Hand-over after the visit to the toy brand.

They sell science kits online for children from 8 up and want a three-wheeled solar car, one of six toys built in turn from one box. Plan for 200,000 a year.

**What they need**
- Sunlight only, no battery: 1.5 V, 0.09 W.
- 0.3 to 0.6 m/s on a smooth floor in full sun, and it must still start in half sun.
- The panel can be aimed from straight up to straight ahead, and stays where the child sets it while driving.
- It must not flip over backwards when the sun catches it.
- Built, at most 90 mm long, 70 mm wide and 95 mm high at any panel setting, and at most 30 g.

**Building it**
- The child builds it, wiring included, without tools, glue or solder. No joint may need more than 80 N.
- The drive comes off the car and powers the other toys. Some need a different output shaft, so the child must be able to open and reclose it.
- Two of those toys hang a link on the drive. It needs a 3.2 mm peg between cheeks 4.8 mm apart.

**What goes wrong today**
- Most returns say "doesn't run": children twist the wheels by hand and strip the drive, or lean on a wheel and bend something.
- Scratched panels come next. The parts travel loose in a carton tray.
- Kits get left on sunny window sills, up to 60 °C.
- EN 71-1 applies, with its drop and sharp-point tests.

**Money**
Parts and factory work should stay under 1.80 euros a car.

**Who makes it**
A toy moulder with its own toolroom, presses from 25 to 250 t, pad printing, ultrasonic welding and hand assembly lines. Local suppliers do stampings, turned parts, wire goods, plating, circuit boards, small motors, textiles and packaging.

## Design

**What the sun has to move**

At the 30 g limit the car weighs 0.29 N. With rolling drag taken as 3 % of that, it needs about 9 mN at the tread. The harder loads come from children: twisted wheels, pushes from the side and drops.

**Decisions**

1. **An aimed panel on a post.** Hinged straight on the drive housing, the panel couldn't face ahead: its holder then reaches 30 mm below the hinge and would run into the housing. A 28 mm post lifts it clear. I buy a 38 × 32 × 1.4 mm module rated 1.5 V and 75 mA. Its window is 36.6 × 30 mm and receives about 1.1 W in full sun, so 0.09 W asks for 8 %.

2. **Three gear stages on two shafts.** The bought coreless motor, 6 × 14.5 mm, gives 0.055 mN m at 12,000 rpm.
   - Direct drive on a 15 mm wheel radius gives 0.055 / 15 = 4 mN, which is too little.
   - Two stages of 8 and 27 teeth give 11.4:1 and 1.65 m/s, which is too fast.
   - Two larger stages giving 38:1 need 50-tooth wheels of 20 mm pitch diameter. The housing would grow to about 23 mm high and, with the frame round it, clear the floor by less than 2 mm.
   - Three stages of 8 and 27 teeth at module 0.4 give 3.375³ = 38.4:1 with all centres 7 mm apart. One double gear runs loose on the axle, one runs loose on the motor shaft, and the last is fast on the axle.

   The axle turns at 312 rpm, or 0.49 m/s on 30 mm wheels. With 45 % efficiency it gets 0.055 × 38.4 × 0.45 = 0.95 mN m, or 63 mN at the tread.

3. **Unlike plastics in every mesh.** Pinion and second gear are acetal; first and output gears are PA6. Each mesh pairs the two, so they can run dry. The large wheels stand 0.9 and 1.3 mm apart, so they pass each other despite up to 0.35 mm of float each way. The output gear's hub has pinion teeth too, which mesh with nothing here.

4. **A plain wire axle in the housing's own walls.** Bushes would add two parts and their fitting, which works against the price aim. Half the car's weight on 1.2 mm of wire in a 1 mm wall is 0.12 / 1.2 = 0.1 MPa. The notches are 1.3 mm. A sleeve and a collar leave 0.3 mm of end float.

5. **Wheels that slip before the gears break.** Each wheel grips on three narrow lands, 0.06 mm tight, and goes on with an estimated 12 N. It slips at 12 N × 0.6 mm = 7 mN m, and at the tightest fit nearer 13. Two twisted together then slip at 25 mN m; I estimate that the teeth bear over 30. That is why the lands bear on only 1.2 mm of the axle: on 2 mm, two tight wheels would reach 42 mN m. A tight wheel would also need 35 N to pull off, while a sleeve at its loosest fit holds about 23 N; on 1.2 mm it needs 21 N. On estimates that is too close, so the sleeve needs wider lands before release. A skirt of 4 mm radius stands 0.35 mm off the housing wall. A wheel pushed askew by about 5° leans on it and spares the axle.

6. **A housing the child can open.** Screws need a tool and welding is final. Instead, 1.6 mm pins press into hexagon sockets with three lands that crush. Four pins and the tip of the link peg, at about 14 N each, make about 70 N. It is prised open at a notch in the rear seam, 13 mm wide and 3 mm high, for a child's thumbnail. Between the ribs there would be only 4.5 mm, so the ribs are cut back behind it. The link peg is 3.2 mm, between ears 4.8 mm apart.

7. **A frame that snaps round the drive.** An open 2 mm band goes on from the front. Its jaws catch behind ledges with 50° faces, so a pull of about 15 N frees it. A tongue enters the housing's front slot, and hooks in two windows keep the frame on the centre line. The front wheel runs on a one-sided stub; a fork would need a second arm and a loose pin. The arm is cranked so that this wheel runs on the centre line.

8. **A skid behind the axle.** At stall the tread pushes with 1.3 / 15 = 0.087 N. With the centre of mass an estimated 31 mm up, that lifts the nose with 2.7 mN m. The weight holds it down with only 0.235 N × 1.7 mm = 0.4 mN m. So the nose will rise. The frame's tail, 19 mm behind the axle and 0.5 mm off the floor, stops it at 1.5°. That takes the centre of mass, which lies 16 mm above the axle, back by 16 × tan 1.5° = 0.4 mm, so from 1.7 mm it is still ahead of the axle.

9. **Friction hinges without screws.** Both ends of the 28 mm post are eyes that slip over flatted pins and lock when turned. Springy lugs pinch each eye by 0.3 mm. I estimate holding torques of 17 mN m at the foot and 13 at the head, against 2.5 and 0.5 from weight. Heels on the post stop both hinges from leaning the panel backward.

10. **A recessed panel.** The holder's face stands 0.4 mm above the module, so with the holder packed shut, the carton rubs on ABS. Loose parts could still reach the module through its window, so it comes with a film that the child peels off once the car is built.

11. **Coil springs as terminals.** Plugs cost more and need crimping. A close-wound spring pinches a bare lead between its coils. Two link leads join the panel's two springs to the drive's two, with slack behind the post for both hinges. Swapping them reverses the car. The motor's 45 mm leads lie behind a fence, clear of the axle.

**Making the pieces**

- Frame, post, wheels, housing shells and holder: moulded ABS, which is tough enough for clips. The shells have 1 mm walls with 1° of draft, and one slide each for the terminal's bore. The frame needs slides for its hinge and stub.
- Gears, pinion, sleeve and collar: moulded acetal or PA6. The gears' teeth and bores lie in the same mould half, so they run true.
- Axle: stainless 304 wire, cut, rounded at the ends by 0.4 mm, knurled under the output gear and collar, and tumbled. The wheels' seats stay plain.
- Terminals: coiled spring steel, the outer end turned into the coil and deburred, nickel plated.
- Bought: motor, solar module with its film, insulated leads.

**Putting it together**

1. The factory presses the output gear on the axle, slips on the first gear, then presses on sleeve and collar against depth stops.
2. It slips the second gear on the motor shaft, presses on the pinion until it bottoms, and solders the motor's and module's leads to the springs.
3. Geared axle and motor are laid together in the lower shell, where the motor clips in.
4. Each drive spring is pushed out through its shell from inside and turned 60°, until its tail sits behind a catch.
5. The upper shell is pressed on, the frame snapped round, and the wheels fitted.
6. Springs and module go into the holder base, and the top is pressed on.
7. Post and holder are hooked on and raised, and the link leads pinched in.

To change the output shaft, the child frees the link leads, pulls off the frame and opens the shells.

**Check against the brief**

- Power: met, 1.2 V × 75 mA = 0.09 W from a 1.5 V module.
- Speed: missed. It is 0.49 m/s at the motor's rated speed, but the car needs only 9 of the 63 mN, so the module nears 1.5 V. That alone gives about 0.49 × 1.5 / 1.2 = 0.61 m/s, and the motor also loses less voltage in its winding at so light a load, so the car is too fast for the 0.6 m/s limit. The large gears need more teeth, and how many has to be worked out from the motor's speed at light load. Each tooth adds 0.2 mm to their radius, so the housing's front wall, now 0.6 mm away, and the frame's band must move forward with them. Each also sets the motor 0.2 mm further back, where its rear clip already stands beside the window for the frame's hook, so a new place has to be found for that too.
- Half sun: about 0.65 mN m at stall, or 43 mN against 9 mN of drag; to be tested.
- Aim: met with the post upright, from level to 99° forward. Near 98° the holder's flats line up with the eye, and it can be pulled off.
- Holding the setting: to be tested.
- Not flipping: stopped at 1.5° by the skid; to be tested.
- Size: met, 81 × 62 mm and 86 mm high at the worst tilt.
- Mass: met, 24 g estimated.
- No tools, 80 N: to be tested with children. The 70 N is an estimate, and the tests must also show whether a thumbnail finds enough hold in the notch.
- Reuse: to be tested, together with opening the housing by hand.
- Link peg: 3.2 mm at the top and 3.3 mm at the root, because of its draft, between ears 4.8 mm apart; to be tested with the links.
- Twisted or leaned-on wheels: to be tested. On 2 mm of land a wheel at the tightest fit would slip at 21 mN m; on 1.2 mm, two twisted together slip at 2 × 0.6 × 21 = 25 mN m, against the teeth's estimated 30. Whether the loosest wheels still stay on has to be tested.
- Scratched panels: recessed 0.4 mm if the holder is packed shut; to be tested in the carton. The film guards the window against loose parts until it is peeled off.
- 60 °C: to be tested, since press fits relax when warm.
- EN 71-1: to be tested. The wheels cover the axle's ends only once they are fitted, so these are rounded. The springs' outer ends are never covered, so each is turned into its coil and deburred.
- Cost: not costed. Plain bearings, coil terminals and screwless joints serve it. Parts and factory work have to be priced against the 1.80 euros before release.
- 200,000 a year: not shown; mould cavities, cycle times and assembly times have to be worked out.

Weak spots:
- With the post upright, the centre of mass is only about 0.8 to 2 mm ahead of the axle. On a climb of a few degrees the car sits on its skid unless the post leans forward. With the post 30° forward, the panel can't lie flatter than 30°.
- The car may veer when it starts on a slippery floor.

The model that follows still has large gears of 27 teeth and the sleeve's narrow lands. It can't be released until the lands are wider and the number of teeth, and with it the speed, is put right.

design.py (build123d, millimetres) builds the pieces and their assembly, and ends with product, the parts list, where each made piece names the folder of its shop programs. Its other words: bodies: what moves as one, the first standing still; joins: how the copies of a body hold; joints: a tree, each at 0 in the pose drawn; stops: copies that meet at the end of a range; couples: gears, screws, belts and cables; rolls: how it runs on the floor; cables: drawn only; order: each copy with the way it comes from, and how far; show: about six seconds of the product at work; along: threaded on before the wire is fixed; yearly: how many are made in a year; spec: the ratings, loads, sizes and flows of such a product; turn: leaves its place by turning; drives: what moves each axis; tolerances: datums, sizes and fits that matter, by piece. Part 1 of 2:

FILE: design.py
"""Three-wheeled solar car: a tilting solar module drives the rear axle through a micro motor and three spur stages."""

import math
from functools import cache

from build123d import *


# The pod, the frame and the wheels are built about the middle of the rear axle: x to the rear, y along the axle.
DRAFT = 1  # degrees, on walls
RIB_DRAFT = 0.6  # degrees, on ribs, bosses and pins
WALL = 1
RIB = 0.9
# Interference of the press fits, on the diameter
PIN_TIGHT, PIN_LAND_W, PIN_LAND_L = 0.09, 0.2, 2  # on three narrow lands in a hexagon socket, which crush, so that a child closes and opens the shells by hand
LAND_TIGHT, FLUTE_RELIEF = 0.06, 0.1  # on three narrow lands between flutes, likewise: their width and length set the grip
SPRING_TIGHT, SPRING_PLAY, CRUSH_RIBS, CRUSH_W = 0.09, 0.25, 6, 0.4  # on narrow ribs in a wider bore; they only steady a spring, which its tail holds
AXLE_TIGHT = 0.02  # output gear and collar, on the plain wire; their two knurls, 0.08 larger, are not drawn
BORE_BAND, WIRE_BAND = 0.032, 0.011  # plus or minus, on the bores that grip a shaft and on the axle's wire
LEAD_IN = 0.3

# Wheels
WHEEL_D, WHEEL_T, WHEEL_EDGE = 30, 3, 0.6
TRACK = 57
WHEEL_HOLES, WHEEL_HOLE_CIRCLE, BIG_HOLE_D, SMALL_HOLE_D = 4, 20, 6.7, 3.6
HUB_D, HUB_H = 9.5, 1
HUB_BOSS_D, HUB_GROOVE_D = 3.6, 6  # boss on the inner side
HUB_SKIRT_D, HUB_GAP = 8, 0.35  # a wheel that is pushed askew by 5 degrees leans on the pod's wall with this skirt, which spares the axle
HUB_LAND_W, HUB_LAND_L = 0.2, 1.5  # 1.2 of this length bears, as the axle's end is rounded. A wheel goes on and off with 12 N; forced round, it slips at 7 mN m, and two at their tightest at 25, where the teeth bear over 30
FRONT_D, FRONT_T = 17.5, 2.8
FRONT_PLAY, FRONT_HUB_H = 0.2, 3.5  # on its stub; the hub on its far side
WHEELBASE = 47.5
PITCH = math.degrees(math.asin((WHEEL_D - FRONT_D) / 2 / WHEELBASE))  # nose down, on its three wheels

# Pod
POD_HALF, POD_R, POD_FRONT, POD_REAR = 22, 10.3, -7.3, 18.5
NOSE_X = POD_FRONT + POD_R  # centre of the round front
POD_STEP_Y, POD_STEP = 14.8, 1
POD_ARCH_R = 70  # the rear side is arched
POD_END_EDGE, POD_STEP_EDGE, POD_LAND = 0.9, 0.4, 0.1
LEDGE_X, HOOK_WINDOW = 10.8, (2, 4.2)  # under the band the flat top ends in a ledge, with a window for the frame's hook
KEY_SLOT_L, KEY_SLOT_H = 11, 2.6
RECESS_W, RECESS_H = 13.4, 3  # notch in the rear wall for a child's thumbnail; the ribs behind it are cut back
SHELL_PINS = [(x, y) for x in (-4, 12) for y in (-19.4, 19.4)]
PIN_D, PIN_L, SOCKET_D, SOCKET_DEPTH = 1.6, 2.4, 3.5, 2.8
CORNER_FILL = 2  # from a pin's axis into both walls: each boss is solid with its corner
BOSS_Y, BOSS_Z, BOSS_R, BOSS_FRONT, BOSS_REAR = -13.3, 9, 4.2, 4, 15.5  # terminal boss; its dome is centred at BOSS_FRONT
EAR_X, EAR_R, EAR_Z, EAR_T = 20.5, 3.8, 2.4, 3
EAR_ROOT_X, PEG_D = 18, 3.2  # between the ears
CROSS_RIB_Y, SADDLE_Y, KEY_BOX_X = 2.7, -7.3, -3.4  # cross rib and saddle both bear on the steel can
REAR_CLIP, FRONT_CLIP = (-5.5, 0.8), (-5.5, -3.1)  # from y to y
CLIP_H, CLIP_BARB, CLIP_GRIP = 2.5, 0.4, 0.15  # each wall is drawn CLIP_GRIP into the can, which it keeps from turning
GUIDE, GUIDE_GAP, GUIDE_H = (-2, 0.8), 1.6, 1.5  # fingers that lead the axle in
FENCE_X, FENCE = 0.85, (-17.2, -9)  # a wall that keeps the slack of the motor's leads off the axle

# Terminal springs, close wound: their coils pinch a bare lead
SPRING_D, SPRING_WIRE, SPRING_PITCH = 5.6, 0.5, 0.52
SPRING_R = (SPRING_D - SPRING_WIRE) / 2
POD_COILS, MODULE_COILS = 17, 25  # their numbers of turns
TAIL_REACH, TAIL_BEND_R = 6.8, 1  # the inner end stands out as a tail, which holds the spring and takes the soldered lead
TAIL_ROOT = math.sqrt((SPRING_R + TAIL_BEND_R) ** 2 - TAIL_BEND_R**2)  # from the axis to where the tail is straight
TAIL_SWING = math.degrees(math.atan(TAIL_BEND_R / TAIL_ROOT))  # round the axis from the tail to the first coil
SPRING_SEAT = 12.5  # the inner face of the boss's rear wall, on which a pod spring's tail lies
TAIL_TWIST, CATCH_Y, CATCH_L, CATCH_Z = 60, -10, 1.6, 5.3  # pushed through from inside, the spring is turned until its tail is behind a catch
TAIL_NOTCH_W = 1.6  # a module spring's tail lies in a notch under the board

# Drive
AXLE_D, AXLE_L, AXLE_ROUND, AXLE_PLAY, END_FLOAT = 1.2, 58, 0.4, 0.1, 0.3  # its rounded ends pass the wheels' middle planes
MOTOR_D, MOTOR_L, MOTOR_Y, MOTOR_FLOAT = 6, 14.5, 5.5, 0.1  # coreless motor 6 x 14.5; MOTOR_Y is its front face
CLIP_CATCH = math.sqrt((MOTOR_D / 2) ** 2 - (MOTOR_D / 2 - CLIP_BARB) ** 2)  # where the barbs leave the can
SHAFT_D, SHAFT_L, NOSE_D, NOSE_L, MOTOR_CAP_L = 0.8, 7.2, 2.2, 0.4, 1
MODULE, PINION_TEETH, GEAR_TEETH, SHIFT, PRESSURE_ANGLE, BACKLASH = 0.4, 8, 27, 0.4, 20, 0.07
PINION_TIP_D, GEAR_TIP_D, TIP_CLEARANCE = 4.25, 11.45, 0.12  # contact ratio 1.25; 1.1 when play and scatter part the gears by 0.16
CENTRES = MODULE * (PINION_TEETH + GEAR_TEETH) / 2
STAGE = GEAR_TEETH / PINION_TEETH
GEAR_W, OUTPUT_W, GEAR_PLAY, GEAR_FLOAT = 1, 1.2, 0.06, 0.2
OUTPUT_GAP, GEAR_GAP = 0.9, 1.3  # on each side of the output gear's wheel, and between the two loose wheels: 0.3 is left at the worst float and tilt
THRUST_D, THRUST_H = 2.2, 0.3  # a smooth nose inside the teeth's roots is all that runs against the next wheel's face
GATE_R, GATE_WELL_D, GATE_WELL_H = 1.9, 1.2, 0.3  # the gate's stub stays in a well, outside that nose
OUTPUT_GEAR_Y = MOTOR_Y + OUTPUT_GAP + OUTPUT_W  # each cluster is placed by the outer face of its wheel
SECOND_GEAR_Y = OUTPUT_GEAR_Y + OUTPUT_GAP + GEAR_W
FIRST_GEAR_Y = SECOND_GEAR_Y + GEAR_GAP + GEAR_W
OUTPUT_L = OUTPUT_GEAR_Y - CROSS_RIB_Y - RIB / 2 - END_FLOAT  # it ends by the cross rib, which backs up the collar
SECOND_L = SECOND_GEAR_Y - MOTOR_Y - NOSE_L - GEAR_FLOAT
FIRST_L = FIRST_GEAR_Y - OUTPUT_GEAR_Y - GEAR_FLOAT
PINION_Y = SECOND_GEAR_Y + GEAR_FLOAT
PINION_L, PINION_CAP_D, PINION_CAP_L, PINION_LAND_W = 3.9, 4.4, 0.8, 0.3
PINION_BORE_L = MOTOR_Y + SHAFT_L - PINION_Y  # blind: it is pressed on until the shaft's end meets its floor
THRUST_Y = POD_HALF - WALL - END_FLOAT / 2
SLEEVE_L = THRUST_Y - FIRST_GEAR_Y - GEAR_FLOAT
SLEEVE_D, SLEEVE_HEAD_D, SLEEVE_HEAD_L = 3.5, 4.4, 4
SLEEVE_LAND_W, SLEEVE_RELIEF_D = 0.5, 1.6  # it holds 80 N, over six times what a wheel needs
COLLAR_D, COLLAR_L = 4, 3

# Frame
BAND_T, BAND_HALF, BAND_END, BAND_PLAY, BAND_EDGE = 2, 7.8, 12.6, 0.05, 0.5
BAND_TOP = POD_R + BAND_PLAY + BAND_T
FLARE_FROM, FLARE_TO, FLARE_ANGLE = -6.5, 5, 45  # the band widens between these, measured along its tangent at that angle
JAW_EDGE = 1.2
JAW_LIP, HOOK = 0.45, 0.8  # each jaw's lip lies behind the pod's ledge, and the hook in its middle drops into the window
CATCH_ANGLE = 50  # of both: a pull of about 15 N draws the frame off the pod
SKID_X, SKID_GAP, SKID_R, SKID_T = 19, 0.5, 1.2, 3  # the lower jaw's tail: behind the axle and over the floor as the car stands
SKID_ROOT_X = 4.5
SKID_TIP = Vector(SKID_X, SKID_GAP + SKID_R - WHEEL_D / 2).rotate(Axis.Z, -PITCH)  # centre of its round end, in the frame's side view
ARM_HALF, ARM_ROOT_X, ARM_ROOT_H, ARM_BLEND = 1.9, -12, 5.4, 5
NECK_X, NECK_H, NECK_BLEND, EYE_R = -43, 2.5, 5, 3.5
CRANK_FROM, CRANK_TO, TIP_IN, TIP_OUT = -33.5, -39, -1.8, -3.5
CRANK_FAR = (-30.5, -40)  # the far side's bend is longer
CAP_D, CAP_H, CROWN_EDGE, ROOT_BLEND = 4.4, 1, 0.6, 0.3
PAD_ENDS, PAD_H, PAD_WALL = ((-29.8, 1.8), (-13.7, 3.4)), 1.8, 1.1  # raised pad on the arm: x and radius of each end
STUB_D, STUB_SLIT, STUB_HEAD_L, STUB_NOSE_D, STUB_RING_D = 3.4, 1.2, 1.4, 2.4, 5
STUB_BARB = 0.35
TONGUE_T, TONGUE_REACH = 2.3, -4.6
FOOT_X, FOOT_Z = 5.2, 15.8
LUG_R, LUG_GAP, LUG_T = 3.5, 6, 2

# Post
POST_L, POST_X, POST_Y, POST_EDGE = 28, 3.2, 4, 0.6
BARREL_D, BARREL_W = 5, 5.6
HINGE_D, HINGE_FLATS, HINGE_PLAY = 2.6, 1.8, 0.2  # two pins with flats, apart so that the lugs can spring
MOUTH_W, MOUTH_ANGLE = 1.9, 40  # the eye opens forward, so that the heel's thick side wraps the pins where the stop loads them
WEB_T, WEB_Y = 1.4, 0.4  # a web between the pins closes the eye to a ring; it is off centre, so the post fits only with its heels to the rear
HINGE_PINCH, FRICTION_PAD_W = 0.3, 1.4  # the lugs' pads are drawn so much closer than the barrel is wide
HEEL_L, HEEL_R, HEEL_W = 5.7, 0.8, 5  # stop heel: to the centre of its tip
CHIN = 3.2  # under the axis: the heel stays so deep up to the pins
HEEL_ANGLE = math.degrees(math.asin((FOOT_Z - BAND_TOP - HEEL_R) / HEEL_L))  # it meets the band when the post is square to the arm

# Holder, the module facing +z
TILT = 32
HEAD_X, HEAD_Z = 2.1, 3.3  # the tilt axis lies close under the floor and behind the middle, so that a level panel still loads the front wheel
HOLDER_L, HOLDER_W, FACE_Z = 55.5, 45.5, 12.3
TOP_H, TOP_EDGE, RIM_H, RIM_EDGE, DISH_EDGE = 1.8, 1, 1, 1.8, 3
DISH_DEPTH, DISH_INSET = 6.3, 5
WINDOW_L, WINDOW_W, WINDOW_PLAY, WINDOW_BEVEL = 36.6, 30, 0.2, 0.3
HOLDER_PINS = [(x, y) for x in (-22, 22) for y in (-6, 6)]
TERMINAL_Y, TERMINAL_COLLAR = 9.3, 2  # each spring's collar reaches so far below the floor
TERMINAL_BOSS_D = 8.1  # inside, up to the board
REST_X, REST_L, REST_RETURN = 13, 20, 4  # ribs under the module
KEEL_H = 2  # ribs over the hinge
SEAM_Z, FLOOR_Z = FACE_Z - TOP_H, FACE_Z - DISH_DEPTH
POCKET_L = 6.3  # behind the tilt axis: a pocket in the floor, whose roof meets the post's heel when the module is level
POCKET_Z = HEAD_Z + HEEL_L * math.sin(math.radians(HEEL_ANGLE + PITCH)) + HEEL_R

# Solar module
BOARD_L, BOARD_W, BOARD_T, RESIN_T, CELL_T, CELL_BORDER = 38, 32, 0.8, 0.6, 0.2, 0.8
BAND_LINES, BAND_LINE_W = (4.2, 9), 0.6  # gaps between the three cells, and the outer cells' bus bars
SOLDER_PAD_D, SOLDER_PAD_X, SOLDER_PAD_Y = 3, 7, 2.5
BOARD_Z = FACE_Z - WALL - BOARD_T

# Leads
LEAD_D, LINK_D = 0.5, 0.7
PINCH_R, PINCH_X, PINCH_Z = SPRING_D / 2, 18, 1  # where the springs' coils pinch the link leads

ABOVE, BELOW = (Align.CENTER, Align.CENTER, Align.MIN), (Align.CENTER, Align.CENTER, Align.MAX)


def polar(radius, degrees):
    return radius * math.cos(math.radians(degrees)), radius * math.sin(math.radians(degrees))


def rib(x0, x1, y0, y1, crest, root):
    """A drafted rib that has these sizes at its crest and thickens toward its root; both are heights."""
    with BuildPart() as part:
        with BuildSketch(Plane.XY.offset(crest)):
            with Locations(((x0 + x1) / 2, (y0 + y1) / 2)):
                Rectangle(abs(x1 - x0), abs(y1 - y0))
        extrude(amount=root - crest, taper=-RIB_DRAFT)
    return part.part


def stud(x, y, diameter, crest, root):
    """A drafted round boss, likewise."""
    spread = abs(root - crest) * math.tan(math.radians(RIB_DRAFT))
    radii = (diameter / 2 + spread, diameter / 2)
    with BuildPart() as part:
        with Locations((x, y, min(crest, root))):
            Cone(*(radii if crest > root else radii[::-1]), abs(root - crest), align=ABOVE)
    return part.part


def hexagon_socket(x, y, mouth, floor):
    """Room for a pin, which is pressed in between lands on every second flat, with a lead-in; mouth and floor are heights."""
    with BuildPart() as part:
        with BuildSketch(Plane.XY.offset(mouth)):
            with Locations((x, y)):
                RegularPolygon((PIN_D + FLUTE_RELIEF) / 2, 6, major_radius=False, rotation=30)
        extrude(amount=floor - mouth)
        with BuildSketch(Plane((x, y, floor), x_dir=(1, 0, 0), z_dir=(0, 0, mouth - floor))):
            with PolarLocations((PIN_D - PIN_TIGHT) / 2, 3):
                Rectangle(LEAD_IN, PIN_LAND_W, align=(Align.MIN, Align.CENTER))
        extrude(amount=PIN_LAND_L, mode=Mode.SUBTRACT)
        with Locations(Plane((x, y, mouth), z_dir=(0, 0, floor - mouth))):
            Cone(PIN_D / 2 + LEAD_IN, PIN_D / 2 - LEAD_IN, 2 * LEAD_IN, align=ABOVE)
    return part.part


def press_pin(x, y, root, length):
    """A pin that points down, with a lead-in."""
    with BuildPart() as part:
        with Locations((x, y, root)):
            Cylinder(PIN_D / 2, length, align=BELOW)
        chamfer(part.edges().sort_by(Axis.Z)[0], LEAD_IN)
    return part.part


def fluted(shaft, land):
    """A bore that grips a plain shaft on three lands of this width."""
    with BuildSketch() as outline:
        Circle((shaft + FLUTE_RELIEF) / 2)
        with PolarLocations(shaft / 2, 3):
            Rectangle(shaft / 2, land, mode=Mode.SUBTRACT)
        Circle((shaft - LAND_TIGHT) / 2)
    return outline.sketch


def lead_in(bore, mouth, way):
    """A cone that opens a bore at the height `mouth`; the bore runs up from there (way 1) or down (-1)."""
    with BuildPart() as cone:
        with Locations(Plane((0, 0, mouth), z_dir=(0, 0, way))):
            Cone(bore / 2 + LEAD_IN / 2, bore / 2 - LEAD_IN / 3, 1.5 * LEAD_IN, align=ABOVE)
    return cone.part


# ---------------------------------------------------------------- wheels
def wheel_blank(diameter, thickness):
    """A disc about z, drafted both ways from the middle of its tread."""
    with BuildPart() as disc:
        with BuildSketch():
            Circle(diameter / 2)
        extrude(amount=thickness / 2, both=True, taper=DRAFT)
        fillet(disc.edges().group_by(Axis.Z)[0] + disc.edges().group_by(Axis.Z)[-1], WHEEL_EDGE)
    return disc.part


@cache
def make_rear_wheel():
    boss_end, floor = POD_HALF + HUB_GAP - TRACK / 2, (AXLE_L - TRACK) / 2
    with BuildPart() as wheel:
        add(wheel_blank(WHEEL_D, WHEEL_T))
        with BuildSketch():
            Circle(HUB_D / 2)
        extrude(amount=WHEEL_T / 2 + HUB_H, both=True, taper=DRAFT)
        fillet(wheel.edges().group_by(Axis.Z)[0] + wheel.edges().group_by(Axis.Z)[-1], WHEEL_EDGE)
        fillet([e for face in wheel.faces().filter_by(Plane.XY) for wire in face.inner_wires() for e in wire.edges()], ROOT_BLEND)
        add(stud(0, 0, HUB_SKIRT_D, boss_end, 0))
        add(stud(0, 0, HUB_GROOVE_D, 0, boss_end), mode=Mode.SUBTRACT)
        add(stud(0, 0, HUB_BOSS_D, boss_end, 0))
        with BuildSketch(Plane.XY.offset(WHEEL_T / 2)):
            with PolarLocations(WHEEL_HOLE_CIRCLE / 2, WHEEL_HOLES):
                Circle(BIG_HOLE_D / 2)
            with PolarLocations(WHEEL_HOLE_CIRCLE / 2, WHEEL_HOLES, 180 / WHEEL_HOLES):
                Circle(SMALL_HOLE_D / 2)
        extrude(amount=-WHEEL_T, taper=-DRAFT, mode=Mode.SUBTRACT)
        with Locations(Location((0, 0, boss_end), (180, 0, 0))):
            CounterSinkHole((AXLE_D + FLUTE_RELIEF) / 2, AXLE_D / 2 + LEAD_IN, floor - HUB_LAND_L - boss_end, 60)
        extrude(Pos(Z=floor) * fluted(AXLE_D, HUB_LAND_W), HUB_LAND_L, dir=(0, 0, -1), mode=Mode.SUBTRACT)
    return wheel.part


@cache
def make_front_wheel():
    bore = STUB_D + FRONT_PLAY
    with BuildPart() as wheel:
        add(wheel_blank(FRONT_D, FRONT_T))
        add(stud(0, 0, HUB_D, FRONT_T / 2 + FRONT_HUB_H, 0))
        fillet(wheel.edges().group_by(Axis.Z)[-1], WHEEL_EDGE)
        Hole(bore / 2)
        chamfer(wheel.edges().group_by(Axis.Z)[0].sort_by(SortBy.RADIUS)[0], LEAD_IN)
    return wheel.part


# ---------------------------------------------------------------- gears and axle
def toothed(teeth, shift, tip_d, mate_tip_d, thinned):
    """Involute spur outline with a tooth on +x; its round roots clear the mate's tips, and its teeth are `thinned` for backlash."""
    pitch_r, pressure = MODULE * teeth / 2, math.radians(PRESSURE_ANGLE)
    base_r, root_r, tip_r = pitch_r * math.cos(pressure), CENTRES - mate_tip_d / 2 - TIP_CLEARANCE, tip_d / 2
    thickness = MODULE * (math.pi / 2 + 2 * shift * math.tan(pressure)) - thinned

    def half_angle(radius):
        angle = math.acos(min(base_r / radius, 1))
        return math.degrees(thickness / 2 / pitch_r + math.tan(pressure) - pressure - math.tan(angle) + angle)

    with BuildSketch() as outline:
        with BuildLine():
            for k in range(teeth):
                middle, foot = k * 360 / teeth, half_angle(base_r)
                for side in (-1, 1):
                    ThreePointArc(*(polar(r, middle + side * half_angle(r)) for r in (base_r, (2 * base_r + tip_r) / 3, tip_r)))
                CenterArc((0, 0), tip_r, middle - half_angle(tip_r), 2 * half_angle(tip_r))
                ThreePointArc(polar(base_r, middle + foot), polar(root_r, middle + 180 / teeth), polar(base_r, middle + 360 / teeth - foot))
        make_face()
    return outline.sketch


def pinion_outline():
    return toothed(PINION_TEETH, SHIFT, PINION_TIP_D, GEAR_TIP_D, 0)


def gate_well():
    with BuildPart() as well:
        with Locations((GATE_R, 0, 0)):
            Cone(GATE_WELL_D / 2, GATE_WELL_D / 2 - GATE_WELL_H / 3, GATE_WELL_H, align=ABOVE)
    return well.part


def cluster_gear(bore, width, length, nose=THRUST_H):
    """A wheel with a pinion on it, which ends in a thrust nose."""
    with BuildPart() as gear:
        extrude(Rot(Z=180 / GEAR_TEETH) * toothed(GEAR_TEETH, -SHIFT, GEAR_TIP_D, PINION_TIP_D, BACKLASH), width, dir=(0, 0, 1))
        extrude(pinion_outline(), length - nose, dir=(0, 0, 1))
        Cylinder(THRUST_D / 2, length, align=ABOVE)
        add(gate_well(), mode=Mode.SUBTRACT)
        Hole(bore / 2)
        add(lead_in(bore, length, -1), mode=Mode.SUBTRACT)
    return gear.part


@cache
def make_first_gear():
    return cluster_gear(AXLE_D + GEAR_PLAY, GEAR_W, FIRST_L)


@cache
def make_second_gear():
    return cluster_gear(SHAFT_D + GEAR_PLAY, GEAR_W, SECOND_L, nose=0)  # it runs against the motor's own nose


@cache
def make_output_gear():
    return cluster_gear(AXLE_D - AXLE_TIGHT, OUTPUT_W, OUTPUT_L)


@cache
def make_pinion():
    with BuildPart() as pinion:
        extrude(pinion_outline(), PINION_L - THRUST_H, dir=(0, 0, 1))
        Cylinder(THRUST_D / 2, PINION_L, align=ABOVE)
        Cylinder(PINION_CAP_D / 2, PINION_CAP_L, align=ABOVE)
        extrude(Pos(Z=PINION_L) * fluted(SHAFT_D, PINION_LAND_W), PINION_BORE_L, dir=(0, 0, -1), mode=Mode.SUBTRACT)
        add(lead_in(SHAFT_D, PINION_L, -1), mode=Mode.SUBTRACT)
    return pinion.part


@cache
def make_sleeve():
    with BuildPart() as sleeve:
        Cylinder(THRUST_D / 2, THRUST_H, align=ABOVE)
        add(stud(0, 0, SLEEVE_HEAD_D, SLEEVE_HEAD_L, THRUST_H))
        add(stud(0, 0, SLEEVE_D, SLEEVE_L, SLEEVE_HEAD_L))
        add(stud(0, 0, SLEEVE_RELIEF_D, SLEEVE_HEAD_L, SLEEVE_L), mode=Mode.SUBTRACT)  # only the head grips
        extrude(fluted(AXLE_D, SLEEVE_LAND_W), SLEEVE_HEAD_L, dir=(0, 0, 1), mode=Mode.SUBTRACT)
        add(lead_in(AXLE_D, 0, 1), mode=Mode.SUBTRACT)
    return sleeve.part


@cache
def make_collar():
    with BuildPart() as collar:
        add(stud(0, 0, COLLAR_D, COLLAR_L, 0))
        Hole((AXLE_D - AXLE_TIGHT) / 2)
        add(lead_in(AXLE_D, COLLAR_L, -1), mode=Mode.SUBTRACT)
    return collar.part


@cache
def make_axle():
    with BuildPart() as axle:
        Cylinder(AXLE_D / 2, AXLE_L)
        fillet(axle.edges().filter_by(GeomType.CIRCLE), AXLE_ROUND)
    return axle.part


# ---------------------------------------------------------------- pod
def pod_drum(half, inset, edge):
    """The upper half of one step of the pod, `inset` inside the pod's greatest section."""
    front, rear, radius = POD_FRONT + inset, POD_REAR - inset, POD_R - inset
    arch = POD_ARCH_R - inset
    corner = rear - arch + math.sqrt(arch**2 - half**2)
    with BuildPart() as drum:
        with BuildSketch():
            with BuildLine():
                Polyline((corner, half), (front, half), (front, -half), (corner, -half))
                ThreePointArc((corner, -half), (rear, 0), (corner, half))
            make_face()
        extrude(amount=radius, dir=(0, 0, 1), taper=DRAFT)
        fillet([e for e in drum.edges().group_by(Axis.Z)[-1] if abs(e.position_at(0.5).Y) < half / 2], radius - POD_LAND)
        if edge:
            ends = drum.faces().sort_by(Axis.Y)
            fillet([e for e in ends[0].edges() + ends[-1].edges() if e.center().Z > 0.01], edge)
    return drum.part


@cache
def pod_form(depth):
    """The upper half of the pod with its terminal boss: the skin at depth 0, the room inside at depth WALL."""
    radius = BOSS_R - depth
    rear = BOSS_REAR if depth == 0 else SPRING_SEAT + WALL - depth
    with BuildPart() as boss:
        with BuildSketch():
            with Locations((BOSS_FRONT, BOSS_Y)):
                Circle(radius + 0.1)
                Rectangle(rear - BOSS_FRONT, 2 * radius + 0.2, align=(Align.MIN, Align.CENTER))
        extrude(amount=BOSS_Z + radius, taper=RIB_DRAFT)
        fillet(boss.edges().group_by(Axis.Z)[-1].sort_by(Axis.X)[:-1], radius - POD_LAND)
    with BuildPart() as form:
        add(pod_drum(POD_STEP_Y - depth, depth, 0 if depth else POD_STEP_EDGE))
        add(pod_drum(POD_HALF - depth, POD_STEP + depth, POD_END_EDGE * (1 - depth / WALL / 2)))
        add(boss.part)
        if depth == 0:
            fillet([e for e in form.edges(Select.NEW) if e.position_at(0.5).Z > WALL / 2 and e.position_at(0.5).X < BOSS_REAR - WALL / 2], ROOT_BLEND)
    return form.part


def ear_outline():
    with BuildSketch() as outline:
        with Locations((EAR_X, BOSS_Y)):
            Circle(EAR_R)
            Rectangle(EAR_X - BOSS_REAR + WALL, 2 * EAR_R, align=(Align.MAX, Align.CENTER))
    return outline.sketch


def spring_socket(depth):
    """Room for a terminal, from z = 0 to its mouth: a drafted bore with straight crush ribs and a lead-in."""
    radius, crest = (SPRING_D + SPRING_PLAY) / 2, (SPRING_D - SPRING_TIGHT) / 2
    with BuildPart() as socket:
        add(stud(0, 0, 2 * radius, 0, depth))
        with PolarLocations(radius, CRUSH_RIBS, 180 / CRUSH_RIBS):
            Box(WALL, CRUSH_W, depth, align=ABOVE, mode=Mode.SUBTRACT)
        Cylinder(crest, depth, align=ABOVE)
        with BuildSketch(Plane.XZ):
            mouth = radius + LEAD_IN / 2
            Polygon((0, depth - 2 * LEAD_IN), (crest - LEAD_IN / 3, depth - 2 * LEAD_IN), (mouth, depth - LEAD_IN / 3), (mouth, depth + LEAD_IN), (0, depth + LEAD_IN), align=None)
        revolve()
    return socket.part


def spring_bore():
    """A pod terminal's way through the rear wall of its boss."""
    with BuildPart() as bore:
        with Locations(Location((SPRING_SEAT - LEAD_IN, BOSS_Y, BOSS_Z), (0, 90, 0))):
            add(spring_socket(BOSS_REAR - SPRING_SEAT + LEAD_IN))
    return bore.part


def tail_catch():
    """The tooth behind which a pod spring's tail is turned, so that the spring can't be pushed in."""
    face = SPRING_SEAT - SPRING_WIRE - LEAD_IN / 6
    with BuildPart() as catch:
        add(rib(face - CATCH_L, face, CATCH_Y, CATCH_Y + WALL, CATCH_Z, POD_R))
        chamfer(catch.edges().group_by(Axis.Z)[0].sort_by(Axis.X)[-1], 2 * LEAD_IN)
    return catch.part


def seam_notches():
    """What is cut out of a shell's rim: the axle's bearings, the slot for the frame's tongue and the rear notch."""
    with BuildPart() as notches:
        Cylinder((AXLE_D + AXLE_PLAY) / 2, 2 * (POD_HALF + WALL), rotation=(90, 0, 0))
        with BuildSketch(Plane.YZ.offset(POD_FRONT - WALL)):
            SlotOverall(KEY_SLOT_L, KEY_SLOT_H)
        extrude(amount=2.1 * WALL)
        with Locations((POD_REAR, 0, 0)):
            Box(4 * WALL, RECESS_W, RECESS_H)
    return notches.part


def hook_window():
    with BuildPart() as window:
        with Locations((LEDGE_X, 0, POD_R)):
            Box(*HOOK_WINDOW, 3 * WALL, align=(Align.MIN, Align.CENTER, Align.MAX))
    return window.part


def motor_seat():
    with BuildPart() as seat:
        with BuildSketch(Plane.XZ.offset(-MOTOR_Y)):
            with Locations((CENTRES, 0)):
                Circle(MOTOR_D / 2)
        extrude(amount=MOTOR_L + MOTOR_FLOAT)
    return seat.part


@cache
def half_shell():
    """What both shells have, as the upper one lies: skin, ear, terminal socket and catch, cross ribs, fence and corner bosses."""
    inner, rear_rib = CROSS_RIB_Y - RIB / 2, CENTRES + MOTOR_D / 2 + 3 * RIB
    with BuildPart() as fittings:
        add(rib(POD_FRONT, POD_REAR, inner, inner + RIB, 0, POD_R))  # carries motor and axle
        add(rib(POD_FRONT, KEY_BOX_X, -inner, -inner - RIB, 0, POD_R))  # the box that takes the frame's tongue
        add(rib(KEY_BOX_X - RIB, KEY_BOX_X, -CROSS_RIB_Y, CROSS_RIB_Y, 0, POD_R))
        add(rib(rear_rib, POD_REAR, -inner, -inner - RIB, 0, POD_R))
        add(rib(CENTRES - MOTOR_D / 2, CENTRES + MOTOR_D / 2, SADDLE_Y - RIB / 2, SADDLE_Y + RIB / 2, MOTOR_D / 4, POD_R))
        for x, y in SHELL_PINS:
            add(stud(x, y, SOCKET_D, 0, POD_R))
            add(rib(x, x + math.copysign(CORNER_FILL, x), y, y + math.copysign(CORNER_FILL, y), 0, POD_R))
        add(rib(FENCE_X, FENCE_X + RIB, *FENCE, 0, BOSS_Z + BOSS_R))
        add(tail_catch())
        with BuildSketch(Plane.YZ.offset(SPRING_SEAT)):
            with Locations((BOSS_Y, BOSS_Z)):
                Circle(SPRING_D / 2 + WALL)
                Rectangle(SPRING_D + 2 * WALL, BOSS_R, align=(Align.CENTER, Align.MIN))
        extrude(amount=POD_REAR - SPRING_SEAT)
        add(pod_form(0), mode=Mode.INTERSECT)
    with BuildPart() as shell:
        add(pod_form(0))
        extrude(Pos(Z=EAR_Z) * ear_outline(), EAR_T, taper=DRAFT)
        fillet([e for e in shell.edges().filter_by_position(Axis.Z, EAR_Z + EAR_T - 0.01, EAR_Z + EAR_T + 0.01) if e.position_at(0.5).X > BOSS_REAR + 2], POD_STEP_EDGE)
        add(rib(NOSE_X + POD_R / 3, LEDGE_X, -BAND_HALF, BAND_HALF, POD_R, POD_R - WALL))
        with BuildSketch():  # the wall stands upright under the ear
            Polygon((BOSS_REAR - WALL, BOSS_Y - EAR_R), (BOSS_REAR + WALL, BOSS_Y - EAR_R), (EAR_ROOT_X, BOSS_Y - EAR_R + EAR_ROOT_X - BOSS_REAR - WALL), (EAR_ROOT_X, BOSS_Y + EAR_R), (BOSS_REAR - WALL, BOSS_Y + EAR_R), align=None)
        extrude(amount=EAR_Z)
        add(pod_form(WALL), mode=Mode.SUBTRACT)
        add(fittings.part)
        add(spring_bore(), mode=Mode.SUBTRACT)
        add(seam_notches(), mode=Mode.SUBTRACT)
        add(hook_window(), mode=Mode.SUBTRACT)
        add(motor_seat(), mode=Mode.SUBTRACT)
    return shell.part


@cache
def make_upper_shell():
    with BuildPart() as shell:
        add(half_shell())
        for x, y in SHELL_PINS:
            add(press_pin(x, y, 0, PIN_L))
        add(hexagon_socket(EAR_X, BOSS_Y, EAR_Z, EAR_Z + EAR_T - WALL), mode=Mode.SUBTRACT)  # takes the peg's tip
    return shell.part


def clip_windows():
    """Windows under the barbs of the motor clips: (x0, x1, y0, y1)."""
    face = MOTOR_D / 2 - CLIP_GRIP
    return [(CENTRES + side * face, CENTRES + side * (face - WALL), span[0] - 0.2, span[1] + 0.2) for side, span in ((1, REAR_CLIP), (-1, FRONT_CLIP))]


def motor_clip(side, span):
    """A springy wall beside the can, with a barb over it."""
    radius = MOTOR_D / 2 - CLIP_GRIP
    lean = POD_R * math.tan(math.radians(RIB_DRAFT))
    profile = [(radius, -POD_R), (radius, 0), (radius - CLIP_BARB, CLIP_CATCH), (radius - CLIP_BARB, CLIP_CATCH + LEAD_IN), (radius + LEAD_IN, CLIP_H + LEAD_IN), (radius + RIB, CLIP_H + LEAD_IN), (radius + RIB + lean, -POD_R)]
    with BuildPart() as clip:
        with BuildSketch(Plane.XZ.offset(-span[1] - lean)):
            Polygon(*((CENTRES + side * r, z) for r, z in profile[::-side]), align=None)
        extrude(amount=span[1] - span[0] + 2 * lean)
        add(rib(0, 2 * CENTRES, *span, CLIP_H + LEAD_IN, -POD_R), mode=Mode.INTERSECT)
        with Locations((-side * CLIP_GRIP, 0, 0)):
            add(motor_seat(), mode=Mode.SUBTRACT)
    return clip.part


@cache
def make_lower_shell():
    stop = CENTRES + PINION_TIP_D / 2 + LEAD_IN
    with BuildPart() as fittings:
        for side in (-1, 1):
            add(rib(side * GUIDE_GAP / 2, side * (GUIDE_GAP / 2 + RIB), *GUIDE, GUIDE_H, -POD_R))
        chamfer(fittings.edges().filter_by(Axis.Y).filter_by_position(Axis.X, -GUIDE_GAP, GUIDE_GAP).group_by(Axis.Z)[-1], LEAD_IN)
        add(rib(stop, POD_REAR, MOTOR_Y + MOTOR_FLOAT, MOTOR_Y + MOTOR_FLOAT + RIB, 0, -POD_R))  # the can's end stops
        add(rib(CENTRES - RIB, CENTRES + RIB, SADDLE_Y, MOTOR_Y - MOTOR_L - MOTOR_FLOAT - RIB, -MOTOR_D / 4, -POD_R))
        add(motor_seat(), mode=Mode.SUBTRACT)
        add(seam_notches(), mode=Mode.SUBTRACT)  # the end stop's rib makes room for the rear notch
        add(motor_clip(1, REAR_CLIP))
        add(motor_clip(-1, FRONT_CLIP))
        with BuildPart(mode=Mode.INTERSECT):
            add(mirror(pod_drum(POD_STEP_Y, WALL / 2, 0), Plane.XY, mode=Mode.PRIVATE))
            Box(2 * POD_REAR, 2 * POD_STEP_Y, POD_R, align=ABOVE)
    with BuildPart() as shell:
        add(half_shell())
        mirror(about=Plane.XY, mode=Mode.REPLACE)
        add(fittings.part)
        for window in clip_windows():
            add(rib(*window, 0, -POD_R - WALL), mode=Mode.SUBTRACT)
        with Locations((0, sum(GUIDE) / 2, -POD_R)):  # window between the fingers
            Box(AXLE_D, GUIDE[1] - GUIDE[0], POD_R / 2, mode=Mode.SUBTRACT)
        for x, y in SHELL_PINS:
            add(hexagon_socket(x, y, 0, -SOCKET_DEPTH), mode=Mode.SUBTRACT)
        add(stud(EAR_X, BOSS_Y, PEG_D, EAR_Z - 0.1, -EAR_Z))  # hinge peg for the kit's other models
        add(mirror(press_pin(EAR_X, BOSS_Y, 0, EAR_Z + EAR_T / 2), Plane.XY, mode=Mode.PRIVATE))
    return shell.part


def close_wound(coils):
    """A spring that winds up from z = 0, where its tail points along +x; its outer end is turned into the coil."""
    level = SPRING_WIRE / 2
    coil = Edge.make_helix(SPRING_PITCH, SPRING_PITCH, SPRING_R).rotate(Axis.Z, TAIL_SWING)
    with BuildPart() as spring:
        with BuildLine() as wire:
            Line((TAIL_REACH, 0, level), (TAIL_ROOT, 0, level))
            TangentArc((TAIL_ROOT, 0, level), (*polar(SPRING_R, TAIL_SWING), level), tangent=(-1, 0, 0))
            with Locations(*((0, 0, level + k * SPRING_PITCH) for k in range(coils))):
                add(coil)
            top = level + coils * SPRING_PITCH
            TangentArc((*polar(SPRING_R, TAIL_SWING), top), (*polar(SPRING_R - 2 * TAIL_BEND_R, TAIL_SWING), top), tangent=(*polar(1, TAIL_SWING + 90), 0))
        with BuildSketch(Plane.YZ.offset(TAIL_REACH)):
            with Locations((0, level)):
                Circle(SPRING_WIRE / 2)
        sweep(path=wire.wire(), is_frenet=True)
    return spring.part


@cache
def make_pod_spring():
    return close_wound(POD_COILS)


@cache
def make_module_spring():
    return close_wound(MODULE_COILS)


# ---------------------------------------------------------------- frame
def frame_outline():
    """Side view of the arm and of the band that is open to the rear."""
    inner = POD_R + BAND_PLAY
    with BuildSketch() as outline:
        with Locations((NOSE_X, 0)):
            Circle(BAND_TOP)
            Rectangle(BAND_END - NOSE_X, 2 * BAND_TOP, align=(Align.MIN, Align.CENTER))
        fillet(outline.vertices().group_by(Axis.X)[-1], JAW_EDGE)
        slope = (ARM_ROOT_H - NECK_H) / (ARM_ROOT_X - NECK_X)
        heights = [(x, NECK_H + slope * (x - NECK_X)) for x in (-WHEELBASE, 0)]
        Polygon(*((x, -h) for x, h in heights), *heights[::-1], align=None)
        with Locations((-WHEELBASE, 0)):
            Circle(EYE_R)
        fillet(outline.vertices().filter_by_position(Axis.X, ARM_ROOT_X, POD_FRONT).filter_by(lambda v: abs(v.Y) > 1), ARM_BLEND)
        fillet(outline.vertices().filter_by_position(Axis.X, -WHEELBASE + 1, NECK_X).filter_by(lambda v: abs(v.Y) > 1), NECK_BLEND)
        with Locations((NOSE_X, 0)):
            Circle(inner, mode=Mode.SUBTRACT)
        jaw = [(NOSE_X, inner), catch_face(-BAND_PLAY), catch_face(JAW_LIP), (POD_REAR, POD_R - JAW_LIP)]
        Polygon(*((x, -z) for x, z in jaw), *jaw[::-1], align=None, mode=Mode.SUBTRACT)
    return outline.sketch


def catch_face(depth):
    """A point of the upper jaw's sloping catch, so far under the pod's ledge."""
    return LEDGE_X + BAND_PLAY + depth / math.tan(math.radians(CATCH_ANGLE)), POD_R - depth


def skid():
    """The lower jaw's tail, on the centre line. It catches the car when a start lifts the nose, and is the jaw's finger tab."""
    root, heel = Vector(SKID_ROOT_X, BAND_EDGE - BAND_TOP), Vector(BAND_END - BAND_EDGE, -POD_R - BAND_EDGE)
    touches = []
    for corner, side in ((root, 1), (heel, -1)):
        away = corner - SKID_TIP
        touches.append(SKID_TIP + away.normalized().rotate(Axis.Z, side * math.degrees(math.acos(SKID_R / away.length))) * SKID_R)
    with BuildPart() as tail:
        with BuildSketch(Plane.XZ):
            with BuildLine():
                Polyline(touches[1], heel, root, touches[0])
                TangentArc(*touches, tangent=touches[0] - root)
            make_face()
        extrude(amount=SKID_T / 2, both=True, taper=DRAFT)
        fillet(tail.edges().group_by(Axis.Y)[0] + tail.edges().group_by(Axis.Y)[-1], BAND_EDGE)
    return tail.part


def flare():
    """What is taken off the band's near side above the arm, so that it widens from the arm to the top."""
    along = Vector(math.cos(math.radians(FLARE_ANGLE)), 0, math.sin(math.radians(FLARE_ANGLE)))
    middle = ((FLARE_FROM + FLARE_TO) / 2, -(ARM_HALF + BAND_HALF) / 2)
    with BuildPart() as cutter:
        with BuildSketch(Plane((NOSE_X, 0, 0), along, along.cross(Vector(0, 1, 0)))):
            with BuildLine():
                Line((-WHEELBASE, -ARM_HALF), (FLARE_FROM, -ARM_HALF))
                first = TangentArc((FLARE_FROM, -ARM_HALF), middle, tangent=(1, 0))
                TangentArc(middle, (FLARE_TO, -BAND_HALF), tangent=first % 1)
                Polyline((FLARE_TO, -BAND_HALF), (WHEELBASE, -BAND_HALF), (WHEELBASE, -POD_HALF), (-WHEELBASE, -POD_HALF), (-WHEELBASE, -ARM_HALF))
            make_face()
        extrude(amount=WHEELBASE, both=True)
    return cutter.part


def pad_outline(inset):
    (x0, r0), (x1, r1) = PAD_ENDS
    angle = 90 + math.degrees(math.asin((r1 - r0) / (x1 - x0)))
    a, b = Vector(x0, 0) + Vector(polar(r0 - inset, angle)), Vector(x1, 0) + Vector(polar(r1 - inset, angle))
    with BuildSketch() as outline:
        with BuildLine():
            Line(a, b)
            ThreePointArc(b, (x1 + r1 - inset, 0), (b.X, -b.Y))
            Line((b.X, -b.Y), (a.X, -a.Y))
            ThreePointArc((a.X, -a.Y), (x0 - r0 + inset, 0), a)
        make_face()
    return outline.sketch


def crank(near):
    """What is taken off one side of the arm's tip, which steps toward the near side."""
    start, end, out = (-ARM_HALF, TIP_OUT, -POD_HALF) if near else (ARM_HALF, TIP_IN, POD_HALF)
    first, last = (CRANK_FROM, CRANK_TO) if near else CRANK_FAR
    middle = ((first + last) / 2, (start + end) / 2)
    with BuildPart() as cutter:
        with BuildSketch():
            with BuildLine():
                Line((ARM_ROOT_X - ARM_BLEND, start), (first, start))
                bend = TangentArc((first, start), middle, tangent=(-1, 0))
                TangentArc(middle, (last, end), tangent=bend % 1)
                Polyline((last, end), (-2 * WHEELBASE, end), (-2 * WHEELBASE, out), (ARM_ROOT_X - ARM_BLEND, out), (ARM_ROOT_X - ARM_BLEND, start))
            make_face()
        extrude(amount=POD_R, both=True)
    return cutter.part


def lug(gap_y, root_z):
    """One of a hinge's two lugs, standing from root_z up round the origin, on the far side."""
    with BuildPart() as part:
        add(rib(-LUG_R, LUG_R, gap_y, gap_y + LUG_T, LUG_R, root_z))
        fillet(part.edges().group_by(Axis.Z)[-1].filter_by(Axis.Y), LUG_R - POD_LAND / 2)
        cheeks = part.faces().sort_by(Axis.Y)
        fillet([e for e in cheeks[0].edges() + cheeks[-1].edges() if e.center().Z > root_z + 0.01], BAND_EDGE)
    return part.part


def hinge_pins():
    """A fork's two pins. The post's eye slips over their flats only while the post lies forward along x, and locks as it is raised."""
    with BuildPart() as pins:
        with BuildSketch(Plane.XZ):
            Circle(HINGE_D / 2)
            Rectangle(HINGE_FLATS, 2 * HINGE_D, rotation=MOUTH_ANGLE, mode=Mode.INTERSECT)
        extrude(amount=(LUG_GAP + LUG_T) / 2, both=True)
        with Locations((0, WEB_Y, 0)):
            Box(BARREL_D, WEB_T + 2 * HINGE_PLAY, BARREL_D, mode=Mode.SUBTRACT)
    return pins.part


def hinge_fork(root_z):
    """Two springy lugs, each with a pin and, beyond it, a ramped pad that presses on the post's barrel."""
    crest, foot, top = (BARREL_W - HINGE_PINCH) / 2, HINGE_D / 2 - LEAD_IN / 6, LUG_R - BAND_EDGE - LEAD_IN
    with BuildPart() as fork:
        with BuildSketch():
            Polygon((-FRICTION_PAD_W / 2, crest), (FRICTION_PAD_W / 2, crest), (foot, LUG_GAP / 2), (-foot, LUG_GAP / 2), align=None)
        extrude(amount=top)
        with BuildSketch(Plane.YZ):  # the barrel rides up this ramp on its way in
            Polygon((crest, top - 2 * LEAD_IN), (LUG_GAP / 2, top), (crest, top), align=None)
        extrude(amount=foot, both=True, mode=Mode.SUBTRACT)
        add(lug(LUG_GAP / 2, root_z))
        mirror(about=Plane.XZ)
        add(hinge_pins())
    return fork.part


def wheel_stub():
    """The front wheel's stub: a thrust ring, a slit journal and two barbs, which are the journal's round set outward."""
    radius, ring_y, head_y = STUB_D / 2, -FRONT_T / 2 - FRONT_PLAY, FRONT_T / 2 + FRONT_HUB_H + FRONT_PLAY
    with BuildPart() as barb:
        with BuildSketch():
            Polygon((0, head_y), (radius, head_y), (radius, head_y + LEAD_IN), (STUB_NOSE_D / 2, head_y + STUB_HEAD_L), (0, head_y + STUB_HEAD_L), align=None)
        revolve(axis=Axis.Y)
        split(bisect_by=Plane.YZ)
    with BuildPart() as stub:
        with Locations((FRONT_PLAY / 2 + STUB_BARB, 0, 0)):
            add(barb.part)
        mirror(about=Plane.YZ)
        with BuildSketch():
            Polygon((0, TIP_IN), (STUB_RING_D / 2, TIP_IN), (STUB_RING_D / 2, ring_y), (radius, ring_y), (radius, head_y), (0, head_y), align=None)
        revolve(axis=Axis.Y)
        with BuildSketch():
            with Locations((0, ring_y + FRONT_D / 2)):
                SlotOverall(FRONT_D, STUB_SLIT, rotation=90)
        extrude(amount=STUB_D, both=True, mode=Mode.SUBTRACT)
    return stub.part


@cache
def make_frame():
    root = ARM_ROOT_X - ARM_BLEND
    with BuildPart() as band:
        extrude(Plane.XZ * frame_outline(), BAND_HALF + 1, both=True, taper=RIB_DRAFT)
        split(bisect_by=Plane.XY)
        with BuildPart(mode=Mode.SUBTRACT):
            add(flare())
            mirror(about=Plane.XZ)
            split(bisect_by=Plane.YZ.offset(root))
        add(crank(True), mode=Mode.SUBTRACT)
        add(crank(False), mode=Mode.SUBTRACT)
        mirror(about=Plane.XY)
        sides = [f for f in band.faces() if abs(f.normal_at().Y) > 0.3]
        rims = [e for f in band.faces() if f not in sides for e in f.edges() if any(e in side.edges() for side in sides)]
        fillet([e for e in rims if outside_band(e.position_at(0.5))], BAND_EDGE)
    with BuildPart() as frame:
        add(band.part)
        extrude(Plane.XZ * pad_outline(0), ARM_HALF + PAD_H, dir=(0, -1, 0), taper=DRAFT)
        with BuildSketch(Plane.XZ.offset(-TIP_IN)):
            with Locations((-WHEELBASE, 0)):
                Circle(CAP_D / 2)
        extrude(amount=TIP_IN - TIP_OUT + CAP_H)
        crowns = [f for f in frame.faces().filter_by(Plane.XZ) if f.center().X < ARM_ROOT_X and f.center().Y < -ARM_HALF - 1 and not NECK_X - EYE_R < f.center().X < CRANK_TO]
        fillet([e for f in crowns for e in f.edges()], CROWN_EDGE)
        fillet([e for f in frame.faces().filter_by(Plane.XZ) if f.center().Y < 0 for wire in f.inner_wires() for e in wire.edges()], ROOT_BLEND)
        extrude(Plane.XZ.offset(-ARM_HALF) * pad_outline(PAD_WALL), 2 * ARM_HALF + PAD_H - 1.5 * PAD_WALL, dir=(0, -1, 0), taper=DRAFT, mode=Mode.SUBTRACT)  # cored from the far side
        with BuildSketch(Plane.XZ):  # the tongue
            with Locations((POD_FRONT - WALL, 0)):
                Rectangle(TONGUE_REACH - POD_FRONT + WALL, TONGUE_T, align=(Align.MIN, Align.CENTER))
        extrude(amount=ARM_HALF, both=True)
        chamfer(frame.faces().filter_by(Plane.YZ).filter_by_position(Axis.X, TONGUE_REACH - 0.01, TONGUE_REACH + 0.01).edges(), LEAD_IN)
        with BuildSketch(Plane.XZ):  # the hooks
            tip = BAND_END - LEAD_IN / 3
            Polygon(catch_face(HOOK), (tip - 1.5 * LEAD_IN, POD_R - HOOK), (tip, POD_R - JAW_LIP), (tip, POD_R), (catch_face(JAW_LIP)[0], POD_R), catch_face(JAW_LIP), align=None)
            mirror(about=Plane.XZ)
        extrude(amount=ARM_HALF, both=True)
        add(skid())
        with Locations((FOOT_X, 0, FOOT_Z)):
            add(hinge_fork(BAND_TOP - BAND_T / 2 - FOOT_Z))
        with Locations((-WHEELBASE, 0, 0)):
            add(wheel_stub())
    return frame.part


def outside_band(point):
    """Whether a point lies clear of the band's inner face."""
    return math.hypot(min(point.X - NOSE_X, 0), point.Z) > POD_R + BAND_T / 10 or point.X > BAND_END - LEAD_IN


# ---------------------------------------------------------------- post
def eye():
    """The post's lower eye: a barrel with a stop heel, and a keyhole on each side of its web."""
    under, over = 90 - HEEL_ANGLE, math.degrees(math.acos((LUG_R - HEEL_R) / HEEL_L))
    lip = -90 - math.degrees(math.acos((BARREL_D / 2 - LEAD_IN / 3) / CHIN))
    shank = math.degrees(math.acos((POST_X / 2 - POST_EDGE) / LUG_R))
    tip = Vector(polar(HEEL_L, -HEEL_ANGLE))
    with BuildSketch() as keyhole:
        Circle((HINGE_D + HINGE_PLAY) / 2)
        half = MOUTH_W / 2
        Polygon((0, half), (-CHIN, half), (-CHIN, -half - 2 * LEAD_IN), (2 * LEAD_IN - BARREL_D / 2, -half), (0, -half), rotation=MOUTH_ANGLE, align=None)
    with BuildPart() as part:
        with BuildSketch(Plane.XZ):
            with BuildLine():  # the heel's back follows the lug's outline up to the shank
                ends = [tip + Vector(polar(HEEL_R, angle - HEEL_ANGLE)) for angle in (-under, 0, over)]
                ThreePointArc(*ends)
                Line(ends[-1], polar(LUG_R, over - HEEL_ANGLE))
                CenterArc((0, 0), LUG_R, over - HEEL_ANGLE, shank + HEEL_ANGLE - over)
                Polyline(polar(LUG_R, shank), (0, 0), polar(BARREL_D / 2 - LEAD_IN / 3, lip), (0, -CHIN), ends[0])
            make_face()
        extrude(amount=HEEL_W / 2, both=True)
        Cylinder(BARREL_D / 2, BARREL_W, rotation=(90, 0, 0))
        for side in (-1, 1):
            with BuildPart(mode=Mode.SUBTRACT) as room:
                extrude(Plane.XZ.offset(-WEB_Y - side * WEB_T / 2) * keyhole.sketch, BARREL_W, dir=(0, side, 0))
                fillet(room.faces().sort_by(Axis.Y)[0 if side > 0 else -1].edges(), HINGE_PLAY)
    return part.part


@cache
def make_post():
    """Both ends are alike: either may be the foot."""
    clear = (HINGE_D + HINGE_PLAY) / 2 + LEAD_IN / 3
    with BuildPart() as post:
        with BuildSketch(Plane.XY.offset(clear)):
            RectangleRounded(POST_X, POST_Y, POST_EDGE)
        extrude(amount=POST_L - 2 * clear)
        with Locations(Location(), Location((0, 0, POST_L), (180, 0, 0))):
            add(eye())
    return post.part


# ---------------------------------------------------------------- holder
def oval(inset, z):
    with BuildSketch(Plane.XY.offset(z)) as outline:
        SlotOverall(HOLDER_L - 2 * inset, HOLDER_W - 2 * inset)
    return outline.sketch

@cache
def make_holder_top():
    with BuildPart() as top:
        extrude(oval(0, SEAM_Z), TOP_H, taper=DRAFT)
        fillet(top.edges().group_by(Axis.Z)[-1], TOP_EDGE)
        extrude(oval(WALL, SEAM_Z), TOP_H - WALL, taper=DRAFT, mode=Mode.SUBTRACT)
        with BuildSketch(Plane.XY.offset(FACE_Z)):
            Rectangle(WINDOW_L, WINDOW_W)
        extrude(amount=-WALL, taper=DRAFT, mode=Mode.SUBTRACT)
        chamfer(top.faces().sort_by(Axis.Z)[-1].inner_wires()[0].edges(), WINDOW_BEVEL)
        for x, y in HOLDER_PINS:
            add(press_pin(x, y, FACE_Z - WALL, PIN_L))
    return top.part


@cache
def dish(depth):
    """The holder base's skin at depth 0, its room at depth WALL."""
    floor = FLOOR_Z + depth
    knee = SEAM_Z - RIM_H + depth * 0.45
    with BuildPart() as form:
        loft([oval(depth, SEAM_Z), oval(depth + RIM_H * math.tan(math.radians(2 * DRAFT)), knee), oval(DISH_INSET + depth * 0.3, floor)], ruled=True)
        fillet(form.edges().filter_by_position(Axis.Z, knee - 0.01, knee + 0.01), RIM_EDGE - depth)
        fillet(form.edges().group_by(Axis.Z)[0], DISH_EDGE - depth)
    return form.part


def hinge_window():
    """The room over the pins, open through the floor."""
    with BuildPart() as window:
        with BuildSketch(Plane((HEAD_X, 0, HEAD_Z))):
            Rectangle(HINGE_D + 0.1, LUG_GAP)
        extrude(amount=FLOOR_Z + 2 * WALL + KEEL_H - HEAD_Z, taper=-DRAFT)
    return window.part


def heel_pocket(wall):
    """The room for the post's heel at wall 0, the hump over it at WALL."""
    half = HEEL_W / 2 + LEAD_IN + wall
    return rib(HEAD_X, HEAD_X + POCKET_L + wall, -half, half, POCKET_Z + wall, FLOOR_Z + wall / 2)


@cache
def make_holder_base():
    fork = Location((HEAD_X, 0, HEAD_Z), (180, 0, 0))
    with BuildPart() as fittings:
        for x, y in HOLDER_PINS:
            add(stud(x, y, SOCKET_D, FACE_Z - WALL, FLOOR_Z))
        for side in (-1, 1):
            add(rib(side * REST_X, side * (REST_X + RIB), -REST_L / 2, REST_L / 2, BOARD_Z, FLOOR_Z))
            for end in (-1, 1):
                add(rib(side * (REST_X - REST_RETURN), side * (REST_X + RIB), end * REST_L / 2, end * (REST_L / 2 + RIB), BOARD_Z, FLOOR_Z))
            keel_y = (LUG_GAP + LUG_T - RIB) / 2
            add(rib(-REST_X - RIB / 2, REST_X + RIB / 2, side * keel_y, side * (keel_y + RIB), FLOOR_Z + WALL + KEEL_H, FLOOR_Z))
        with BuildPart(mode=Mode.INTERSECT):
            add(dish(WALL / 2))
            extrude(oval(WALL, SEAM_Z), TOP_H)
    with BuildPart() as base:
        add(dish(0))
        add(dish(WALL), mode=Mode.SUBTRACT)
        add(fittings.part)
        add(heel_pocket(WALL))
        add(heel_pocket(0), mode=Mode.SUBTRACT)
        for x, y in HOLDER_PINS:
            add(hexagon_socket(x, y, FACE_Z - WALL, FACE_Z - WALL - SOCKET_DEPTH), mode=Mode.SUBTRACT)
        for y in (-TERMINAL_Y, TERMINAL_Y):  # the module's ready-wired springs go in from inside
            add(stud(0, y, SPRING_D + 2 * WALL, FLOOR_Z - TERMINAL_COLLAR, FLOOR_Z))
            add(stud(0, y, TERMINAL_BOSS_D, BOARD_Z, FLOOR_Z))
            with Locations((0, y, FLOOR_Z - TERMINAL_COLLAR)):
                add(spring_socket(BOARD_Z - FLOOR_Z + TERMINAL_COLLAR), mode=Mode.SUBTRACT)
            add(rib(0, TAIL_REACH, y - TAIL_NOTCH_W / 2, y + TAIL_NOTCH_W / 2, BOARD_Z - SPRING_WIRE, BOARD_Z), mode=Mode.SUBTRACT)
        with Locations(fork):
            add(hinge_fork(HEAD_Z - FLOOR_Z - WALL / 2))
        add(hinge_window(), mode=Mode.SUBTRACT)
        with Locations(fork):
            add(hinge_pins())
    return base.part


# ---------------------------------------------------------------- bought units
def cell_outline():
    with BuildSketch() as outline:
        Rectangle(WINDOW_L - 2 * CELL_BORDER, WINDOW_W - 2 * CELL_BORDER)
        with Locations(*((0, side * y) for y in BAND_LINES for side in (-1, 1))):
            Rectangle(WINDOW_L, BAND_LINE_W, mode=Mode.SUBTRACT)
    return outline.sketch


def make_solar_board():
    with BuildPart() as board:
        with BuildSketch():
            RectangleRounded(BOARD_L, BOARD_W, 1.5)
        extrude(amount=BOARD_T)
    return board.part


def make_solar_resin():
    with BuildPart() as resin:
        Box(WINDOW_L - 2 * WINDOW_PLAY, WINDOW_W - 2 * WINDOW_PLAY, RESIN_T, align=ABOVE)
        extrude(Pos(Z=RESIN_T) * cell_outline(), -CELL_T, mode=Mode.SUBTRACT)
    return resin.part


def make_solar_cells():
    with BuildPart() as cells:
        extrude(cell_outline(), CELL_T)
    return cells.part


def make_solar_pads():
    with BuildPart() as pads:
        with Locations((SOLDER_PAD_X, -SOLDER_PAD_Y), (SOLDER_PAD_X, SOLDER_PAD_Y)):
            Cylinder(SOLDER_PAD_D / 2, CELL_T, align=BELOW)
    return pads.part


def make_motor_can():
    with BuildPart() as can:
        Cylinder(MOTOR_D / 2, MOTOR_L - MOTOR_CAP_L, align=BELOW)
        fillet(can.edges().group_by(Axis.Z)[-1], 0.4)
        Cylinder(NOSE_D / 2, NOSE_L, align=ABOVE)
        with Locations((0, 0, NOSE_L)):
            Hole(SHAFT_D / 2 + 0.02, MOTOR_L - 2)
    return can.part


def make_motor_cap():
    with BuildPart() as cap:
        Cylinder(MOTOR_D / 2 - 0.1, MOTOR_CAP_L, align=ABOVE)
    return cap.part


def make_motor_shaft():
    with BuildPart() as shaft:
        with Locations((0, 0, SHAFT_L)):
            Cylinder(SHAFT_D / 2, SHAFT_L + MOTOR_L - 3, align=BELOW)
        chamfer(shaft.edges().group_by(Axis.Z)[-1], 0.1)
    return shaft.part


# ---------------------------------------------------------------- places
CAR = Location((0, 0, WHEEL_D / 2), (0, -PITCH, 0))
POST = CAR * Pos(FOOT_X, 0, FOOT_Z)
HEAD = POST * Location((0, 0, POST_L), (0, -TILT, 0))
HOLDER = HEAD * Pos(-HEAD_X, 0, -HEAD_Z)
TO_FAR, TO_NEAR, TO_REAR = Rot(X=-90), Rot(X=90), Rot(Y=90)  # where a piece's own z points


def pod_terminal(side):
    """The upper (1) or lower (-1) spring's place in the pod, its tail turned from the seam toward the far side."""
    return Location((SPRING_SEAT - SPRING_WIRE, BOSS_Y, side * BOSS_Z), (90 - side * (90 - TAIL_TWIST), 0, 0)) * TO_REAR
